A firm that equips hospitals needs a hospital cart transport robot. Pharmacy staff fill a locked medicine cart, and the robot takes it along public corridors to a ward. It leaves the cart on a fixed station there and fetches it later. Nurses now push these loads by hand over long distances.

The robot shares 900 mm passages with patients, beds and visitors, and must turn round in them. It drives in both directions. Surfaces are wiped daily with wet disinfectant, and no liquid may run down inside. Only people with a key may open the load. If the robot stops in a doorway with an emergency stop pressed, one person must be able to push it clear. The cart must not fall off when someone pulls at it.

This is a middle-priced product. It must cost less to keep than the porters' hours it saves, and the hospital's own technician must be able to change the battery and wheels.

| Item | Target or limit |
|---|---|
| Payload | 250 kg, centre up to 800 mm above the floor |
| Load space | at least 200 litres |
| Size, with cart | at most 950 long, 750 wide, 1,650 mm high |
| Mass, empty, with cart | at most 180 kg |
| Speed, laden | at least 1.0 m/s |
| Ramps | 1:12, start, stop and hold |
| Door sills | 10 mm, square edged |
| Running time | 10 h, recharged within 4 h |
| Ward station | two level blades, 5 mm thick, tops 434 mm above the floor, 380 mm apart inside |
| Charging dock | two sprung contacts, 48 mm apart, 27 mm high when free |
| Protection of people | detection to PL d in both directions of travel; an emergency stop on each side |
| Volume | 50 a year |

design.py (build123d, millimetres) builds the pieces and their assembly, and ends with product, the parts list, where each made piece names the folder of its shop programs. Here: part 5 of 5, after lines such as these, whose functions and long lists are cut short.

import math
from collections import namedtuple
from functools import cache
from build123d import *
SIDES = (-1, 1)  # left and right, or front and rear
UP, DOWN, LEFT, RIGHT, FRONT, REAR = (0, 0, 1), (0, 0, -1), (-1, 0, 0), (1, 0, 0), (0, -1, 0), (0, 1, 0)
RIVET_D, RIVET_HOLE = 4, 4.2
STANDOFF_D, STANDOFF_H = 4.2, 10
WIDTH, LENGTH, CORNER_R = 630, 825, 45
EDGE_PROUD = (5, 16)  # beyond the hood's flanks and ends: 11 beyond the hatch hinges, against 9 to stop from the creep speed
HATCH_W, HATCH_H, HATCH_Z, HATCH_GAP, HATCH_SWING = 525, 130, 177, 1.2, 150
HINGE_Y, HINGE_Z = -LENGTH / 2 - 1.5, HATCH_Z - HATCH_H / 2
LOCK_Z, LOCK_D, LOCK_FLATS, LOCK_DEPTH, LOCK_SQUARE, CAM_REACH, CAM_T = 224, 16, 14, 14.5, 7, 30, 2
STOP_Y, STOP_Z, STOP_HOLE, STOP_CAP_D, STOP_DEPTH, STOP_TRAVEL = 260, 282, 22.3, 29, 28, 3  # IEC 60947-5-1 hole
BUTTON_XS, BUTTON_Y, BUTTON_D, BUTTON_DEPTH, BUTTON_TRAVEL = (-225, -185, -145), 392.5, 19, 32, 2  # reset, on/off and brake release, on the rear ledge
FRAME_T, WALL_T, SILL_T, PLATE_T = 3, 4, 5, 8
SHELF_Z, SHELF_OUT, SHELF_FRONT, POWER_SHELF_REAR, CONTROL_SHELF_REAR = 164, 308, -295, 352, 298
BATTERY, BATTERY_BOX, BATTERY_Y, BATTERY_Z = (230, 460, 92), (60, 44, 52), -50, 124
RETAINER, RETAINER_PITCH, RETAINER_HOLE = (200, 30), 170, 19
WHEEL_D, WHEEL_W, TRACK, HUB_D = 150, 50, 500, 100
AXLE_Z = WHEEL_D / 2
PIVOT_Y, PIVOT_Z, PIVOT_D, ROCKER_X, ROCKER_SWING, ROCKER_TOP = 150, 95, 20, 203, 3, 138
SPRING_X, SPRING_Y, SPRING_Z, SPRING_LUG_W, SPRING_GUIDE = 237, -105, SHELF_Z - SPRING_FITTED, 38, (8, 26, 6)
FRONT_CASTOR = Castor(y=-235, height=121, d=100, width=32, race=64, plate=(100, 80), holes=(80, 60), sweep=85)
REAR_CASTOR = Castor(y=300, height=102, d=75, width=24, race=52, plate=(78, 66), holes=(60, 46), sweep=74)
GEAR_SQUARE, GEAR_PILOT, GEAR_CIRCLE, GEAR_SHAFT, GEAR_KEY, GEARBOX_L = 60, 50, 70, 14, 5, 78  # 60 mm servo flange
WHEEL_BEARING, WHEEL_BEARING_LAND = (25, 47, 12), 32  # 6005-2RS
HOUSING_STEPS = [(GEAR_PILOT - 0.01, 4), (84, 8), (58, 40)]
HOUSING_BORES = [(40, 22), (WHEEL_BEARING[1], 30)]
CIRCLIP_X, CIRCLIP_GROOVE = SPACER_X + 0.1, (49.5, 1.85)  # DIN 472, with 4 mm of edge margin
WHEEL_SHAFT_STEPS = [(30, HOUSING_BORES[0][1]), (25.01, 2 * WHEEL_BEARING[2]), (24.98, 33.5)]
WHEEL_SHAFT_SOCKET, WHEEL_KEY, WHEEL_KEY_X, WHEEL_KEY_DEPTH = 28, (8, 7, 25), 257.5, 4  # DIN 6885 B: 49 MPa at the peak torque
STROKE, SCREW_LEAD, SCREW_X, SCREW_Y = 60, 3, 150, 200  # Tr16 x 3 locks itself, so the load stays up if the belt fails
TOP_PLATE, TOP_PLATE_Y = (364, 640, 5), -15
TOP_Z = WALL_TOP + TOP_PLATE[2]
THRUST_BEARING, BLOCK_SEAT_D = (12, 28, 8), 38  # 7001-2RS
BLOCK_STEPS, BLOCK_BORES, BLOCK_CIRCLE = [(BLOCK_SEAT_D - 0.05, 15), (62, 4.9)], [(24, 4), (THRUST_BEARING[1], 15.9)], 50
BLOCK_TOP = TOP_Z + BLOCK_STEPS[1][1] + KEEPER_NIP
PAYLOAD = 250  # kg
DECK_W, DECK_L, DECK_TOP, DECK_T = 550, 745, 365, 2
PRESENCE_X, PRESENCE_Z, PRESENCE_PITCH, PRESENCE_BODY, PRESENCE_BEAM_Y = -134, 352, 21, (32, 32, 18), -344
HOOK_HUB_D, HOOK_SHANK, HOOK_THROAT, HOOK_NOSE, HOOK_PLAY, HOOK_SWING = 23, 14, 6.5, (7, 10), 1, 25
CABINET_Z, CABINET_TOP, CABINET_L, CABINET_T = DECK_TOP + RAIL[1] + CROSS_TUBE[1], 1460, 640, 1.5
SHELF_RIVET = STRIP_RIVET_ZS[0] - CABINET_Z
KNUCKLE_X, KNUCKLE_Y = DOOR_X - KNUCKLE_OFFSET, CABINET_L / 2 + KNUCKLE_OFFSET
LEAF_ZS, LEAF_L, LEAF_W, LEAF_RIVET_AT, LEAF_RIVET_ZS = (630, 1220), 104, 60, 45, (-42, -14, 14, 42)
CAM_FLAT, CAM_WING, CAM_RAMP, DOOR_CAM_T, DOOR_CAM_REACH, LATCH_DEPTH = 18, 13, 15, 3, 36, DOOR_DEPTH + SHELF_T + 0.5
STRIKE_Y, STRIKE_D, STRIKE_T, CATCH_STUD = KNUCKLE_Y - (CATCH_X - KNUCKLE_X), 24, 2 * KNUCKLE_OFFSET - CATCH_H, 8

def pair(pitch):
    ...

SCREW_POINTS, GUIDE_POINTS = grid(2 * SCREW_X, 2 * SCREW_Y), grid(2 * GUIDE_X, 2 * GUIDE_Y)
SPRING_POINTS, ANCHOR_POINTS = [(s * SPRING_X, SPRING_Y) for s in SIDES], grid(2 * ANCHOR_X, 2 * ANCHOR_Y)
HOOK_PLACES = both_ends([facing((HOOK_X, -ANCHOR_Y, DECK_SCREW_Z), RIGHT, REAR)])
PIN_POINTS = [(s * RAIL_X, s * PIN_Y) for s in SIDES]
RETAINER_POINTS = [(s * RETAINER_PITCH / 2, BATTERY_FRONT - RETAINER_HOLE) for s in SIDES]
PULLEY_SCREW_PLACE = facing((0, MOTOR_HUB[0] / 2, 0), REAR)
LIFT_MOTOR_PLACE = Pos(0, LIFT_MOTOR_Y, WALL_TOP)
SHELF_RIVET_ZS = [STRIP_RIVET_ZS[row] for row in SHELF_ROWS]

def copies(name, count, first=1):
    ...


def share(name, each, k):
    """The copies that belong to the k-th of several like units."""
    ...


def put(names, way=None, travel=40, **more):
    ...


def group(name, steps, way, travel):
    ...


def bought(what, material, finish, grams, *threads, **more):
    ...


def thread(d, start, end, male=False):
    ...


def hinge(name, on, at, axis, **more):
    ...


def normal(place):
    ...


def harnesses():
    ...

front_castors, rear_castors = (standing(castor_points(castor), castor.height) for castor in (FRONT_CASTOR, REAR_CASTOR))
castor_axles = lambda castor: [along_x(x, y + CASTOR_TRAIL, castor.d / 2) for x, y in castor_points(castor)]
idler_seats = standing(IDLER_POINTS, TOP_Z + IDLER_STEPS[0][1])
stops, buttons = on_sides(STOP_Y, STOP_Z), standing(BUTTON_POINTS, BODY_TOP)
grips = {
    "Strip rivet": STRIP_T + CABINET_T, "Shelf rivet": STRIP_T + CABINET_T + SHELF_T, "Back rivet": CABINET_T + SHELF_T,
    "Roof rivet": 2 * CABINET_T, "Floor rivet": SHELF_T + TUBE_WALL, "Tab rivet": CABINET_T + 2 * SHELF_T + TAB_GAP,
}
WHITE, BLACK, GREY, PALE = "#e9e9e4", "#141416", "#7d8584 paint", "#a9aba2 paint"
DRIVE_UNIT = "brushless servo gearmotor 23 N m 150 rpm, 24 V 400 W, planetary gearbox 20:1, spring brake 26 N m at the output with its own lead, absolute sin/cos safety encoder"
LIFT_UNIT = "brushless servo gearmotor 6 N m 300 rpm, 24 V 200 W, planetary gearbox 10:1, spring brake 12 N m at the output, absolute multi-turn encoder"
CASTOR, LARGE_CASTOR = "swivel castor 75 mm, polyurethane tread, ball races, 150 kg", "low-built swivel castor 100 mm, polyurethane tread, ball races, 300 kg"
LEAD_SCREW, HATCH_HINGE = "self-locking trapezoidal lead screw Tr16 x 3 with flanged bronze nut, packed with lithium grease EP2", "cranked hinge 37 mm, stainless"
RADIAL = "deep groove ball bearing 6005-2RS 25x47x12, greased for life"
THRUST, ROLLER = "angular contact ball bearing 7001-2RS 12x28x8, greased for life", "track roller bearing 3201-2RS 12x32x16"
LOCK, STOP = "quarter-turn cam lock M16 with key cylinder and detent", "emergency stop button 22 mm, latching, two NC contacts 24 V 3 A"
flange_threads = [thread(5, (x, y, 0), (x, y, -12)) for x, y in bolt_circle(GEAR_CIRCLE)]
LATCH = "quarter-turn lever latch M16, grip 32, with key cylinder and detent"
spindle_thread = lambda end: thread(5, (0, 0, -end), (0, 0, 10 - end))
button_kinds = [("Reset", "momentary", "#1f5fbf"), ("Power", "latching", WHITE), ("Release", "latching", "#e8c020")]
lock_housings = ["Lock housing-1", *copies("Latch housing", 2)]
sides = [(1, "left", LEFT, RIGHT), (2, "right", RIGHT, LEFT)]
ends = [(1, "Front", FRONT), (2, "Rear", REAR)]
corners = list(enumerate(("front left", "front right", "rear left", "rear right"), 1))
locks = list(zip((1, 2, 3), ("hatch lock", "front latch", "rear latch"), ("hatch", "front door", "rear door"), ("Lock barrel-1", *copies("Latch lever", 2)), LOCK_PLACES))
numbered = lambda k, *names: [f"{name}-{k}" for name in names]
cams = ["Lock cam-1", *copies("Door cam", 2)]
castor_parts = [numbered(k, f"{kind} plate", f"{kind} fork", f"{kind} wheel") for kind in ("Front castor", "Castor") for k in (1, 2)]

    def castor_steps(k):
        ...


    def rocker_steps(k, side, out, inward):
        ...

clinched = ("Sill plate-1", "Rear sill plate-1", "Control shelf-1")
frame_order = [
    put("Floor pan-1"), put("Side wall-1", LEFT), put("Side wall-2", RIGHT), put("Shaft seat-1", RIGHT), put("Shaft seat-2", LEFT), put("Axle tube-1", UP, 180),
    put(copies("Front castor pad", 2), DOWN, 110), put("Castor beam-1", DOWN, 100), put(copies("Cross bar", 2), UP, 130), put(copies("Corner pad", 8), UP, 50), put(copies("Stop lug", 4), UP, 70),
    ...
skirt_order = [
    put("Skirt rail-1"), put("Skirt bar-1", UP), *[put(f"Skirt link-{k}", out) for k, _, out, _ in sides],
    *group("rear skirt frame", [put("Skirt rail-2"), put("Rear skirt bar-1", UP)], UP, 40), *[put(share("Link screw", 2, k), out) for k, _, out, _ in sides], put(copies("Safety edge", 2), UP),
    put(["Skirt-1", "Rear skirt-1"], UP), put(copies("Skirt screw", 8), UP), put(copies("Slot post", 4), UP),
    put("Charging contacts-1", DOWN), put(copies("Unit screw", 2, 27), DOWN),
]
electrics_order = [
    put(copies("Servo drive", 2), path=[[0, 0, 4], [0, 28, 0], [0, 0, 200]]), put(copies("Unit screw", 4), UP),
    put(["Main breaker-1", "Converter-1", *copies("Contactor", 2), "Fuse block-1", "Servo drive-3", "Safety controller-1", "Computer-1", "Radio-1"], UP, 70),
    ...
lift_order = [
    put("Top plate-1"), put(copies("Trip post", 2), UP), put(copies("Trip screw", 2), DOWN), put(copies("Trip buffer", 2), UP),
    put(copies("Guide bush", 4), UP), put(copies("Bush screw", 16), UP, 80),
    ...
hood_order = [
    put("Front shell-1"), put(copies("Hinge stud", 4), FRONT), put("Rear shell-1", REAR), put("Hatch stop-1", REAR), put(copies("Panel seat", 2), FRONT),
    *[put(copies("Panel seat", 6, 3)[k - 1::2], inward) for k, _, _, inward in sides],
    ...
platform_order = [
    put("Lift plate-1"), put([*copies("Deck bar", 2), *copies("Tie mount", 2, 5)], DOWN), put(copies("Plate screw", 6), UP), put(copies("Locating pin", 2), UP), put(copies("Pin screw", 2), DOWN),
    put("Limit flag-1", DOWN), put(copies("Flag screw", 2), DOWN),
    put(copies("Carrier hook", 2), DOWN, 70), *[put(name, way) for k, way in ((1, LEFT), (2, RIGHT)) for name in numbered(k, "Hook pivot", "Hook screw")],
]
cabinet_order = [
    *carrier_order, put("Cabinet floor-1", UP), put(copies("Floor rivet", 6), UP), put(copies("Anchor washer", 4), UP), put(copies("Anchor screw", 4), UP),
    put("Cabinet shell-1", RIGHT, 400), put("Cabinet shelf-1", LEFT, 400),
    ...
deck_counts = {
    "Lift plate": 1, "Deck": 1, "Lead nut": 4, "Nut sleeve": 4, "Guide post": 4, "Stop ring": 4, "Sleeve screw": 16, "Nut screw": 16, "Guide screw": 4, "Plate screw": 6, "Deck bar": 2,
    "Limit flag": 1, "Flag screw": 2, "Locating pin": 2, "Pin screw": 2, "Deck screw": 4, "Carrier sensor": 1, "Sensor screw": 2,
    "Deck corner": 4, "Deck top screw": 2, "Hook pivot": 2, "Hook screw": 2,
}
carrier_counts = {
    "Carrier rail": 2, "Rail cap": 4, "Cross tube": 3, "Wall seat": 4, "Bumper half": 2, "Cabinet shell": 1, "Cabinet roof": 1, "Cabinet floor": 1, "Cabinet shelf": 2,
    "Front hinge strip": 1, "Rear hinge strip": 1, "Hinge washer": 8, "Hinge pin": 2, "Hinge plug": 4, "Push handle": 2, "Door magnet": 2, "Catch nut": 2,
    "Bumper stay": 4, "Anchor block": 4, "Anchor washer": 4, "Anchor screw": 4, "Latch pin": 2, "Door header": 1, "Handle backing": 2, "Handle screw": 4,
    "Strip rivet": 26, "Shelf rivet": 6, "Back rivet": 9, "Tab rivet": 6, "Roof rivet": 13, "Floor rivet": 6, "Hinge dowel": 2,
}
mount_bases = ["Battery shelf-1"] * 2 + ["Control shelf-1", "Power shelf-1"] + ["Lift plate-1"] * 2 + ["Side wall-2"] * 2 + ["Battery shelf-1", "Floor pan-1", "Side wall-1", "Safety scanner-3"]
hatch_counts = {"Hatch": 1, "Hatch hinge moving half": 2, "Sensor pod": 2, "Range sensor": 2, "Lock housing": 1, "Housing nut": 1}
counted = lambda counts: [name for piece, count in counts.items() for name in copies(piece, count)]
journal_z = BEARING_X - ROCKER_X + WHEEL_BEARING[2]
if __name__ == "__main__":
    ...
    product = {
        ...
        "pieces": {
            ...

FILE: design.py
            # Blind rivets with domed heads, set from outside, drawn with two solid heads
            **{name: {"bought": f"RIVET {RIVET_D}x{grip:g}", "material": "aluminium 5052-H32", "finish": "aluminium"} for name, grip in {**grips, "Leaf rivet": grips["Strip rivet"]}.items()},
            **{name: {"bought": what} for name, what in {
                "Indicator screw": "TAPPING 2.9x9.5", "Idler nut": "ISO7040 M6", "Sensor nut": "ISO4035 M12x1", "Hinge nut": "ISO10511 M3",
                "Anchor washer": "ISO7089 M8", "Catch nut": "ISO10511 M4"}.items()},
            # Self-clinching, drawn without their flush heads
            "Hinge stud": {"bought": "STUD M3x8", "finish": f"{WHITE} paint"}, "Standoff": {"bought": f"STANDOFF M3x{STANDOFF_H}"},
            "Weld nut": bought("hexagon weld nut DIN 929 M5", "mild steel S235", f"{BLACK} paint", 2, thread(5, (0, 0, 0), (0, 0, 4))),
            "Corner dowel": bought("slotted pin ISO 8752 3x12", "steel", "steel", 0.4),
            "Hinge dowel": bought("slotted pin ISO 8752 3x12, stainless", "stainless steel", "stainless steel", 0.4),
            "Latch pin": bought("hardened dowel pin ISO 8734 8x45", "steel", "steel", 18),
            "Idler washer": bought("washer DIN 7349 M6", "steel", "zinc steel", 5),
            "Corner sleeve": bought("headed compression limiter sleeve M6 x 14", "steel", "zinc steel", 3),
            "Wheel key": bought("parallel key DIN 6885 B 8x7x25", "steel", "steel", 11),
            "Pulley key": bought("parallel key DIN 6885 A 4x4x14", "steel", "steel", 2),
            "Circlip": bought("circlip DIN 472 47x1.75", "spring steel", "blackened steel", 6, flexible=True),
            "Rocker bush": bought("flanged sintered bronze bush 20x26x20", "sintered bronze", "bronze", 36),
            **{name: bought("rubber buffer 20x10 with M6 stud", "rubber", "black rubber", 9, thread(6, (0, 0, 0), (0, 0, -PLATE_T), True)) for name in ("Rocker buffer", "Trip buffer")},
            "Door magnet": bought("pot magnet 20x10 with M4 stud, 25 N", "steel", "zinc steel", 18, thread(4, (0, 0, 0), (0, 0, -CATCH_STUD), True)),
            "Door strike": bought("steel counter plate 24x2 with M4 stud", "steel", "zinc steel", 8, thread(4, (0, 0, 0), (0, 0, -CATCH_STUD), True)),
            "Deck seal": bought("self-adhesive EPDM wiper strip 5x5 with a soft lip 4 long", "rubber EPDM", "black rubber", 21),
            "Stop ring": bought("self-adhesive rubber washer 16x28x2", "rubber", "black rubber", 1),
            "Grommet": bought("open rubber grommet for a 32 mm hole", "rubber", "black rubber", 4),
            "Tie mount": bought("self-adhesive cable tie mount 19x19", "PA6", "white plastic", 1),
            "Hinge washer": bought("acetal thrust washer 8.4x16x2.8", "acetal (POM)", "black plastic", 1),
            "Hinge plug": bought("ribbed end plug for an 8.3 mm bore", "LDPE", "black plastic", 1),
            "Tyre": bought("press-on tyre 150x50-100, polyurethane on a steel band", "polyurethane", "black rubber", 850),
            # Motor, gearbox, brake and encoder come as one unit, drawn as its case and its output shaft
            "Drive gearmotor": bought(DRIVE_UNIT, "aluminium", "black paint", 2700, *flange_threads),
            "Drive output shaft": bought(DRIVE_UNIT, "steel", "steel", 75),
            "Lift gearmotor": bought(LIFT_UNIT, "aluminium", "black paint", 2250, *flange_threads),
            "Lift output shaft": bought(LIFT_UNIT, "steel", "steel", 75),
            "Front castor plate": bought(LARGE_CASTOR, "steel", "zinc steel", 430),
            "Front castor fork": bought(LARGE_CASTOR, "steel", "zinc steel", 330),
            "Front castor wheel": bought(LARGE_CASTOR, "polyurethane", "black rubber", 560),
            "Castor plate": bought(CASTOR, "steel", "zinc steel", 280),
            "Castor fork": bought(CASTOR, "steel", "zinc steel", 270),
            "Castor wheel": bought(CASTOR, "polyurethane", "black rubber", 300),
            "Wheel bearing outer ring": bought(RADIAL, "steel", "steel", 55),
            "Wheel bearing inner ring": bought(RADIAL, "steel", "steel", 25),
            "Thrust bearing outer ring": bought(THRUST, "steel", "steel", 15),
            "Thrust bearing inner ring": bought(THRUST, "steel", "steel", 7),
            "Idler roller": bought(ROLLER, "steel", "steel", 42),
            "Idler inner ring": bought(ROLLER, "steel", "steel", 16),
            "Lead screw": bought(LEAD_SCREW, "steel", "steel", 200, thread(12, (0, 0, -2 * THRUST_BEARING[2] + 2), (0, 0, -26), True)),
            "Lead nut": bought(LEAD_SCREW, "phosphor bronze", "bronze", 230),
            "Lock nut": bought("self-locking bearing nut M12x1", "steel", "blackened steel", 9, thread(12, (0, 0, 0), (0, 0, 9))),
            # The pulleys come bored and keyed, with their hubs turned down to clear the keepers
            "Screw pulley": bought("timing pulley HTD 5M, 24 teeth, bore 12 with keyway", "aluminium", "aluminium", 55),
            "Motor pulley": bought("timing pulley HTD 5M, 24 teeth, bore 14 with keyway", "aluminium", "aluminium", 65, thread(5, PULLEY_SCREW_PLACE.position, (0, GEAR_SHAFT / 2, 0))),
            "Lift belt": bought("toothed belt HTD 5M, 15 wide, 1600 long", "rubber", "black rubber", 90),  # drawn without its teeth
            "Guide bush": bought("flanged linear ball bush with pilot LMFP16LUU", "steel", "steel", 250),
            "Hatch hinge fixed half": bought(HATCH_HINGE, "stainless steel", "stainless steel", 16),
            "Hatch hinge moving half": bought(HATCH_HINGE, "stainless steel", "stainless steel", 11),
            "Lock housing": bought(LOCK, "zinc", "chrome", 16, thread(LOCK_D, (0, 0, 0), (0, 0, 1 - LOCK_DEPTH), True)),
            "Lock barrel": bought(LOCK, "zinc", "chrome", 10, spindle_thread(LOCK_DEPTH + CAM_T)),
            "Latch housing": bought(LATCH, "zinc", "chrome", 26, thread(LOCK_D, (0, 0, 0), (0, 0, 1 - LATCH_DEPTH), True)),
            "Latch lever": bought(LATCH, "zinc", "chrome", 120, spindle_thread(LATCH_DEPTH + DOOR_CAM_T)),
            **{f"{name} button": bought(f"{action} push button 19 mm, IP65, 24 V 3 A", "stainless steel", "stainless steel", 20, thread(BUTTON_D, (0, 0, 0), (0, 0, -14), True)) for name, action, _ in button_kinds},
            **{f"{name} button cap": bought(f"{action} push button 19 mm, IP65, 24 V 3 A", "PA6", f"{tint} plastic", 1.5) for name, action, tint in button_kinds},
            "Button nut": bought("panel nut M19x1", "brass", "chrome", 3, thread(BUTTON_D, (0, 0, 0), (0, 0, 3))),
            "Housing nut": bought("panel nut M16x1", "steel", "zinc steel", 4, thread(LOCK_D, (0, 0, 0), (0, 0, 4))),
            "Stop button": bought(STOP, "PA6", "black plastic", 25, thread(22, (0, 0, 0), (0, 0, -12), True)),
            "Stop button cap": bought(STOP, "PA6", "#c0281e plastic", 7),
            "Stop button nut": bought("panel nut M22x1", "PA6", "black plastic", 2, thread(22, (0, 0, 0), (0, 0, 5))),
            # The small head in the front of the slot maps and navigates; the safety scanners guard people.
            "Laser scanner": bought("laser scanner 270 degrees, 50 mm square on its mounting flange, 24 V 4 W, Ethernet", "PC", "black plastic", 160),
            "Safety scanner": bought("safety laser scanner 275 degrees, 107x103x80, IEC 61496 type 3, PL d, protective field 3 m, 70 ms, OSSD pair, switched fields, Ethernet, 24 V 4 W", "aluminium", "black plastic", 670),
            "Safety edge": bought("self-adhesive pressure-sensitive safety edge 20x20 with moulded corners, 12 mm travel, ISO 13856-2 PL d, 8.2 kohm, 24 V 10 mA", "rubber EPDM", f"{WHITE} plastic", 300),
            "Range sensor": bought("time-of-flight range sensor 24 V 0.5 W, RS-485", "PC", "black plastic", 20),
            "Ultrasonic sensor": bought("two-transducer ultrasonic sensor 24 V 0.1 W, RS-485", "ABS", "black plastic", 12),
            "Limit sensor": bought("inductive proximity sensor M12, range 4 mm, 24 V NPN", "brass", "chrome", 25, thread(12, (0, 0, 12), (0, 0, -18), True)),
            "Carrier sensor": bought("diffuse photoelectric sensor 24 V NPN", "zinc", "black plastic", 35, *[thread(4, (x, 0, 0), (x, 0, -10)) for x, _ in pair(PRESENCE_PITCH)]),
            "Battery": bought("LiFePO4 battery 24 V 60 Ah in a steel case, with BMS protection, thermistor, charge counter on RS-485, 50 A output fuse, remote on/off input, switched 20 A charge port "
                              "and a fused 2 A auxiliary port that stays live after the low-charge cut-off", "steel", "#27466e paint", 14000,
                              *[thread(5, (x, -BATTERY[1] / 2, RETAINER_HOLE), (x, 10 - BATTERY[1] / 2, RETAINER_HOLE)) for x, _ in RETAINER_POINTS]),
            "Charging contacts": bought("two-pole charging contact shoe with run-on ramps, 30 V 25 A", "PA6", "black plastic", 260),
            "Main breaker": bought("main switch and circuit breaker 24 V 40 A, with a 10 A fuse for the logic branch", "PA6", "#c9c9c4 plastic", 260),
            "Converter": bought("DC-DC converter 18-36 V to 24 V 200 W", "aluminium", "aluminium", 620),
            "Contactor": bought("DC contactor 80 A, coil 24 V 4 W with suppressor and mirror contact", "PA6", "black plastic", 330),
            "Fuse block": bought("fuse block 32 V with minus bus, fuses 20 A, 20 A and 15 A", "PA6", "black plastic", 180),
            "Servo drive": bought("brushless servo drive 24 V 20 A, 50 A peak, CANopen, inrush limiter, separate logic supply, two STO inputs, halt input, encoder and brake outputs", "aluminium", "aluminium", 300),
            "Safety controller": bought("safety controller 24 V 5 W, dual-channel inputs and outputs, two edge inputs, feed terminals for scanners and drives, speed monitor for two encoders, 2 A brake output, Ethernet", "PC", "#e8c020 plastic", 400),
            "Computer": bought("fanless industrial computer 24 V 35 W, Ethernet, CAN, RS-485, IMU", "aluminium", "dark grey paint", 1100),
            "Radio": bought("dual-band wireless client with Ethernet switch 24 V 6 W", "aluminium", "#3b5b7a paint", 420),
            "Antenna": bought("self-adhesive dual-band antenna with SMA lead", "ABS", "black plastic", 20),
            "Release relay": bought("relay module 24 V 3 A, three force-guided changeover poles, locked out while its brake input is live", "PA6", "#e8c020 plastic", 45),
            "Speaker": bought("boxed loudspeaker 8 ohm 2 W", "ABS", "black plastic", 80),
        },
        "bodies": {
            "frame": ["Floor pan-1"],
            **{f"{side} rocker": [
                *numbered(k, "Rocker web", "Rocker boss", "Castor pad", "Spring lug", "Spring guide", "Bearing housing", "Circlip", "Drive gearmotor", "Castor plate"), *share("Castor screw", 4, k + 2),
                *share("Rocker bush", 2, k), *share("Housing screw", 4, k), *share("Gearbox screw", 4, k), *share("Wheel bearing outer ring", 2, k)] for k, side, _, _ in sides},
            **{f"{side} wheel": [
                *numbered(k, "Tyre", "Wheel hub", "Wheel shaft", "Wheel key", "Wheel spacer", "Drive output shaft", "Coupling screw", "Hub washer", "End screw"),
                *share("Wheel bearing inner ring", 2, k)] for k, side, _, _ in sides},
            **{f"{corner} castor swivel": [castor_parts[k - 1][1]] for k, corner in corners},
            **{f"{corner} castor wheel": [castor_parts[k - 1][2]] for k, corner in corners},
            "deck": [*counted(deck_counts), *copies("End washer", 4, 3), *copies("End screw", 4, 5), *copies("Tie mount", 2, 5)],
            "carrier": counted(carrier_counts),
            **{f"{end.lower()} hook": [f"Carrier hook-{k}"] for k, end, _ in ends},
            **{f"{corner} screw": [*numbered(k, "Lead screw", "Screw pulley", "Pulley key", "Lock nut"), *share("Thrust bearing inner ring", 2, k)] for k, corner in corners},
            "lift pulley": ["Lift output shaft-1", "Motor pulley-1", "Pulley screw-1"],
            **{f"{side} idler": [f"Idler roller-{k}"] for k, side, _, _ in sides},
            "hatch": [*counted(hatch_counts), *copies("Hinge stud", 4, 5), *copies("Hinge nut", 4, 5)],
            **{f"{end.lower()} door": [
                f"{end} door-1", *share("Hinge leaf", 2, k), *share("Leaf rivet", 8, k), *numbered(k, "Door stile", "Latch housing", "Door strike"), f"Housing nut-{k + 1}", f"Catch nut-{k + 2}"] for k, end, _ in ends},
            **{name: [spindle, cams[k - 1], f"Cam screw-{k}"] for k, name, _, spindle, _ in locks},
            **{f"{side} stop button": [f"Stop button cap-{k}"] for k, side, _, _ in sides},
            **{f"{name.lower()} button": [f"{name} button cap-1"] for name, _, _ in button_kinds},
        },
        "joins": [
            # Frame and rockers: MIG fillets; skirt frame: MIG stitches. Hood and carrier frame: TIG, ground flush outside. Doors and roof: TIG stitches inside.
            *[[f"Side wall-{k}", other, "weld"] for k, shelf in ((1, "Control shelf-1"), (2, "Power shelf-1")) for other in (
                "Floor pan-1", f"Front castor pad-{k}", shelf, f"Shaft seat-{k}", *copies("Cross bar", 2), "Sill plate-1", "Rear sill plate-1",
                *copies("Corner pad", 8)[k - 1::2], *copies("Stop lug", 4)[k - 1::2])],
            *[["Axle tube-1", seat, "weld"] for seat in copies("Shaft seat", 2)],
            *[["Battery shelf-1", other, "weld"] for other in ("Castor beam-1", *copies("Cross bar", 2), *copies("Weld nut", 2))],
            *[["Castor beam-1", pad, "weld"] for pad in copies("Front castor pad", 2)], ["Floor pan-1", "Rear sill plate-1", "weld"],
            *[[guide, base, "weld"] for guide, base in zip(copies("Spring guide", 4), (*copies("Spring lug", 2), "Control shelf-1", "Power shelf-1"))],
            *[[corner, "Deck-1", "weld"] for corner in copies("Deck corner", 4)],
            ["Skirt rail-1", "Skirt bar-1", "weld"], ["Skirt rail-2", "Rear skirt bar-1", "weld"],
            *[[piece, f"Cross tube-{2 * k - 1}", "weld"] for k in (1, 2) for piece in share("Anchor block", 2, k) + share("Bumper stay", 2, k)],
            *[[stay, f"Bumper half-{k}", "weld"] for k in (1, 2) for stay in share("Bumper stay", 2, k)],
            *[[f"Wall seat-{n}", f"Carrier rail-{k}", "weld"] for k in (1, 2) for n in (k, k + 2)],
            *[[cap, f"Carrier rail-{k}", "weld"] for cap, k in zip(copies("Rail cap", 4), (1, 2, 2, 1))],
            *[[f"Rocker web-{k}", other, "weld"] for k in (1, 2) for other in numbered(k, "Rocker boss", "Castor pad", "Spring lug")],
            *[["Front shell-1", other, "weld"] for other in ("Rear shell-1", "Ledge-1", "Hatch stop-1", "Panel seat-3", *copies("Panel seat", 3, 6))],
            *[["Rear shell-1", other, "weld"] for other in ("Ledge-1", *copies("Panel seat", 2), *copies("Panel seat", 2, 4))],
            *[[f"Door stile-{k}", f"{end} door-1", "weld"] for k, end, _ in ends], ["Door header-1", "Cabinet roof-1", "weld"],
            *[[f"Latch pin-{k}", f"Anchor block-{k + 1}", "press"] for k in (1, 2)],
            *[[rail, other, "weld"] for rail in copies("Carrier rail", 2) for other in copies("Cross tube", 3) + copies("Bumper half", 2)],
            *[[f"Bumper half-{k}", tube, "weld"] for k in (1, 2) for tube in copies("Cross tube", 2, k)],
            *[[bush, f"Rocker boss-{k}", "press"] for k in (1, 2) for bush in share("Rocker bush", 2, k)],
            *[[ring, f"Wheel shaft-{k}", "press"] for k in (1, 2) for ring in share("Wheel bearing inner ring", 2, k)],
            *[[*numbered(k, "Tyre", "Wheel hub"), "press"] for k in (1, 2)],
            *[[standoff, plate, "press"] for k, plate in enumerate(clinched, 1) for standoff in share("Standoff", 4, k)],  # clinched
            *[[stud, sheet, "press"] for k, sheet in enumerate(("Front shell-1", "Hatch-1"), 1) for stud in share("Hinge stud", 4, k)],  # clinched
            *[[f"Hinge plug-{n}", f"{end} hinge strip-1", "press"] for k, end, _ in ends for n in (k, k + 2)],  # they grip by soft ribs
            *[[f"Hinge dowel-{k}", f"{end} hinge strip-1", "press"] for k, end, _ in ends],
            *[[dowel, "Ledge-1", "press"] for dowel in copies("Corner dowel", 4)],  # slotted pins, which spring in their holes
            *[[name, f"Hinge leaf-{k}", "stake"] for k, _ in corners for name in share("Leaf rivet", 4, k)],
            *[[ring, f"End washer-{k}", "glue"] for k, ring in enumerate(copies("Stop ring", 4), 3)],

            *[[mount, base, "glue"] for mount, base in zip(copies("Tie mount", 12), mount_bases)],
            ["Antenna-1", "Side grip-1", "glue"], ["Deck seal-1", "Ledge-1", "glue"], *[[*numbered(k, "Safety edge", "Skirt rail"), "glue"] for k in (1, 2)],
            # Elastic polyurethane adhesive
            *[[piece, "Front shell-1", "glue"] for piece in ("Indicator housing-1", *copies("Side grip", 2))],
            *[[sensor, f"{end} shell-1", "glue"] for k, end, _ in ends for sensor in share("Ultrasonic sensor", 2, k)],
            *[[f"Sensor pod-{k}", other, "glue"] for k in (1, 2) for other in ("Hatch-1", f"Range sensor-{k}")],
            ["Indicator window-1", "Indicator housing-1", "glue"],
        ],
        "joints": [
            # The floor moves the rockers: each shares its load between a drive wheel and a rear castor.
            *[hinge(f"{side} rocker", "frame", (out[0] * ROCKER_X, PIVOT_Y, PIVOT_Z), RIGHT, range=[-ROCKER_SWING, ROCKER_SWING], holds_by="load") for _, side, out, _ in sides],
            *[hinge(f"{side} wheel", f"{side} rocker", (out[0] * TRACK / 2, 0, AXLE_Z), RIGHT) for _, side, out, _ in sides],
            *[hinge(f"{corner} castor swivel", on, place.position, UP) for (_, corner), on, place in zip(corners, ("frame", "frame", "left rocker", "right rocker"), front_castors + rear_castors)],
            *[hinge(f"{corner} castor wheel", f"{corner} castor swivel", place.position, RIGHT) for (_, corner), place in zip(corners, castor_axles(FRONT_CASTOR) + castor_axles(REAR_CASTOR))],
            {"name": "lift", "type": "slide", "on": "frame", "moves": "deck", "at": (*GUIDE_POINTS[0], TOP_Z), "axis": UP, "range": [0, STROKE]},
            {"name": "carrier", "type": "slide", "on": "deck", "moves": "carrier", "at": (*PIN_POINTS[0], DECK_TOP), "axis": UP, "range": [0, STROKE], "after": {"lift": STROKE}, "comes_out": True, "holds_by": "load"},
            *[hinge(f"{end.lower()} hook", "deck", place.position, -normal(place), range=[0, HOOK_SWING]) for (_, end, _), place in zip(ends, HOOK_PLACES)],
            *[hinge(f"{corner} screw", "frame", (*point, BLOCK_TOP), UP) for (_, corner), point in zip(corners, SCREW_POINTS)],
            hinge("lift pulley", "frame", LIFT_MOTOR_PLACE.position, UP),
            *[hinge(f"{side} idler", "frame", place.position, UP) for (_, side, _, _), place in zip(sides, idler_seats)],
            hinge("hatch", "frame", (0, HINGE_Y, HINGE_Z), RIGHT, range=[0, HATCH_SWING], after={"hatch lock": 90}, holds_by="hand"),  # open, its edge lies on the floor
            hinge("front door", "carrier", (KNUCKLE_X, -KNUCKLE_Y, LEAF_ZS[0]), UP, range=[0, 270], after={"front latch": -90}),
            hinge("rear door", "carrier", (KNUCKLE_X, KNUCKLE_Y, LEAF_ZS[0]), DOWN, range=[0, 270], after={"rear latch": 90}),
            *[hinge(name, on, place.position, -normal(place), range=[-90, 0] if k == 2 else [0, 90], holds_by=[lock_housings[k - 1], spindle]) for k, name, on, spindle, place in locks],
            *[{"name": f"{side} stop button", "type": "slide", "on": "frame", "moves": f"{side} stop button", "at": place.position, "axis": inward, "range": [0, STOP_TRAVEL],
               "holds_by": numbered(k, "Stop button", "Stop button cap")} for (k, side, _, inward), place in zip(sides, stops)],
            *[{"name": f"{name.lower()} button", "type": "slide", "on": "frame", "moves": f"{name.lower()} button", "at": place.position, "axis": DOWN, "range": [0, BUTTON_TRAVEL],
               "holds_by": numbered(1, f"{name} button", f"{name} button cap")} for (name, _, _), place in zip(button_kinds, buttons)],
        ],
        "stops": [
            *[{"joint": f"{side} rocker", "at": way * ROCKER_SWING, "between": [f"Rocker web-{k}", f"Rocker buffer-{k + 1 + way}"]} for k, side, _, _ in sides for way in SIDES],
            *[{"joint": f"{end.lower()} door", "at": 270, "between": numbered(k, "Door strike", "Door magnet")} for k, end, _ in ends],
            {"joint": "lift", "at": STROKE, "between": ["Stop ring-1", "Guide bush-1"]},
            {"joint": "hatch", "at": 0, "between": ["Hatch-1", "Hatch stop-1"]},
            {"joint": "carrier", "at": 0, "between": ["Carrier rail-1", "Deck-1"]},
            *[{"joint": f"{end.lower()} hook", "at": HOOK_SWING, "between": [f"Carrier hook-{k}", "Lift plate-1"]} for k, end, _ in ends],
        ],
        "followers": [{"joint": f"{end.lower()} hook", "between": numbered(k, "Carrier hook", "Trip buffer"), "toward": 1} for k, end, _ in ends],
        "springs": [
            {"copy": f"Rocker spring-{k}", "from": [f"{side} rocker", (*point, SPRING_Z)], "to": ["frame", (*point, SHELF_Z)]} for (k, side, _, _), point in zip(sides, SPRING_POINTS)
        ],
        "couples": [
            {"follows": "front left screw", "drive": "lift", "ratio": -360 / SCREW_LEAD, "between": ["Lead screw-1", "Lead nut-1"], "unit": True},
            *[{"follows": f"{corner} screw", "drive": "front left screw", "between": [f"Screw pulley-{k}", "Screw pulley-1"], "belt": "Lift belt-1"} for k, corner in corners[1:]],
            {"follows": "lift pulley", "drive": "front left screw", "between": ["Motor pulley-1", "Screw pulley-1"], "belt": "Lift belt-1"},
            *[{"follows": f"{side} idler", "drive": "front left screw", "between": [f"Idler roller-{k}", "Screw pulley-1"], "belt": "Lift belt-1", "crossed": True} for k, side, _, _ in sides],
        ],
        # Wheels: 1.27 N m x 20 x 0.92; the drives ramp at 0.5 m/s2, and start on a slope at 0.25. Lift: 0.64 N m x 10 x 0.95 on a 3 mm lead at 0.39, with the drive's current limited to these forces.
        "drives": [
            *[{"joint": f"{side} wheel", "by": numbered(k, "Drive gearmotor", "Drive output shaft"), "rated": 23, "peak": 46, "speed": 900, "brake": True} for k, side, _, _ in sides],
            {"joint": "lift", "by": ["Lift gearmotor-1", "Lift output shaft-1"], "rated": 4900, "peak": 8000, "speed": 15, "brake": True},
        ],
        "rolls": {"along": FRONT, "wheels": [*[[f"{side} wheel", f"Tyre-{k}"] for k, side, _, _ in sides], *[[f"{corner} castor wheel", castor_parts[k - 1][2]] for k, corner in corners]]},
        "tools": [{"on": "Cabinet shelf-1", "at": (0, 0, SHELF_RIVET_ZS[1] + SHELF_RIVET), "payload_kg": PAYLOAD}],
        # The carrier's rails lie over the four screws, and the lift plate backs the deck's sheet under them. The cabinet's floor and shelves share the payload.
        "carries": [{"on": copies("Carrier rail", 2), "newtons": PAYLOAD * 9.81}, *[{"on": [level], "newtons": PAYLOAD * 9.81 / 3} for level in ("Cabinet floor-1", *copies("Cabinet shelf", 2))]],
        "tolerances": {
            # Spigot, bearing seat, journal and socket line the wheel shaft up with the gearbox's.
            "Bearing housing": {"general": "ISO 2768-mK", "datums": [(0, GEAR_PILOT / 2 + 3, HOUSING_STEPS[0][1]), (WHEEL_BEARING[1] / 2, 0, journal_z)], "features": [
                {"at": (WHEEL_BEARING[1] / 2, 0, journal_z), "size": "H7", "ra": 0.8}, {"at": (HOUSING_STEPS[0][0] / 2, 0, HOUSING_STEPS[0][1] / 2), "size": "h6", "position": 0.025},
                {"at": (WHEEL_BEARING[1] / 2 + 0.6, 0, CIRCLIP_X - ROCKER_X + CIRCLIP_GROOVE[1]), "place": 0.05}, {"at": (WHEEL_BEARING[1] / 2 - 1.5, 0, HOUSING_BORES[0][1]), "place": 0.05}]},
            "Wheel shaft": {"general": "ISO 2768-mK", "datums": [(0, WHEEL_BEARING[0] / 2 + 1, WHEEL_SHAFT_STEPS[0][1]), (0, WHEEL_SHAFT_STEPS[1][0] / 2, journal_z)], "features": [
                {"at": (0, WHEEL_SHAFT_STEPS[1][0] / 2, journal_z), "size": "js5", "ra": 0.8}, {"at": (0, GEAR_SHAFT / 2, WHEEL_SHAFT_SOCKET / 2), "size": "H7", "position": 0.01}]},
            "Rocker web": {"general": "ISO 2768-mK", "features": [{"at": (GEAR_PILOT / 2, 0, PLATE_T / 2), "size": "H7"}]},
            "Top plate": {"general": "ISO 2768-mK", "features": [{"at": (x, y, TOP_PLATE[2] / 2), "size": "H7", "position": 0.06} for x, y in SCREW_POINTS + GUIDE_POINTS]},
            "Bearing block": {"general": "ISO 2768-mK", "features": [{"at": (THRUST_BEARING[1] / 2, 0, BLOCK_BORES[0][1] + THRUST_BEARING[2]), "size": "H7", "ra": 0.8}]},
        },
        "harnesses": harnesses(),
        "order": [
            *frame_order, *[step for side in sides for step in rocker_steps(*side)], *[step for k, _ in corners for step in castor_steps(k)],
            put(copies("Corner column", 4), UP), put(copies("Column screw", 4), DOWN),
            *group("skirt unit", skirt_order, DOWN, 60), put(copies("Post screw", 8), DOWN, 60),
            *electrics_order, *group("lift unit", lift_order, UP, 300), put(copies("Top plate screw", 8), UP),
            *group("hood", hood_order, UP, 300), put(copies("Corner block", 4), UP), put(copies("Corner sleeve", 4), UP), put(copies("Corner screw", 4), UP, 60),
            *group("platform", platform_order, UP, 120), put([*copies("Sleeve screw", 16), *copies("Guide screw", 4)], UP),
            *group("deck cover", [put("Deck-1"), put(copies("Deck corner", 4), DOWN, 110), put("Carrier sensor-1", DOWN), put(copies("Sensor screw", 2), FRONT)], UP, 60),
            put(copies("Deck screw", 2), FRONT, 60), put(copies("Deck screw", 2, 3), REAR, 60), put(copies("Deck top screw", 2), UP),
            put("Rear panel-1", REAR), put(copies("Panel screw", 4), REAR),
            *[step for k, _, out, _ in sides for step in (put(f"Side panel-{k}", out), put(copies("Panel screw", 6, 6 * k - 1), out))],
            # The cabinet is set on the raised deck, whose hooks then stand open.
            *group("cabinet", cabinet_order, UP, 60),
        ],
        "show": [
            {"light": True, "seconds": 0.3}, {"move": {"lift": STROKE}, "seconds": 1.6}, {"move": {"lift": 0}, "seconds": 1.6}, {"move": {"roll": 900}, "seconds": 2},
            {"move": {"front latch": -90, "rear latch": 90}, "seconds": 0.4}, {"move": {"front door": 140, "rear door": 140}, "seconds": 1.2},
        ],
        "spec": {"size": [LENGTH + 2 * EDGE_PROUD[1], WIDTH + 28, CABINET_TOP], "grams": 140000, "volts": 24, "watts": 140, "run_hours": 10},
    }
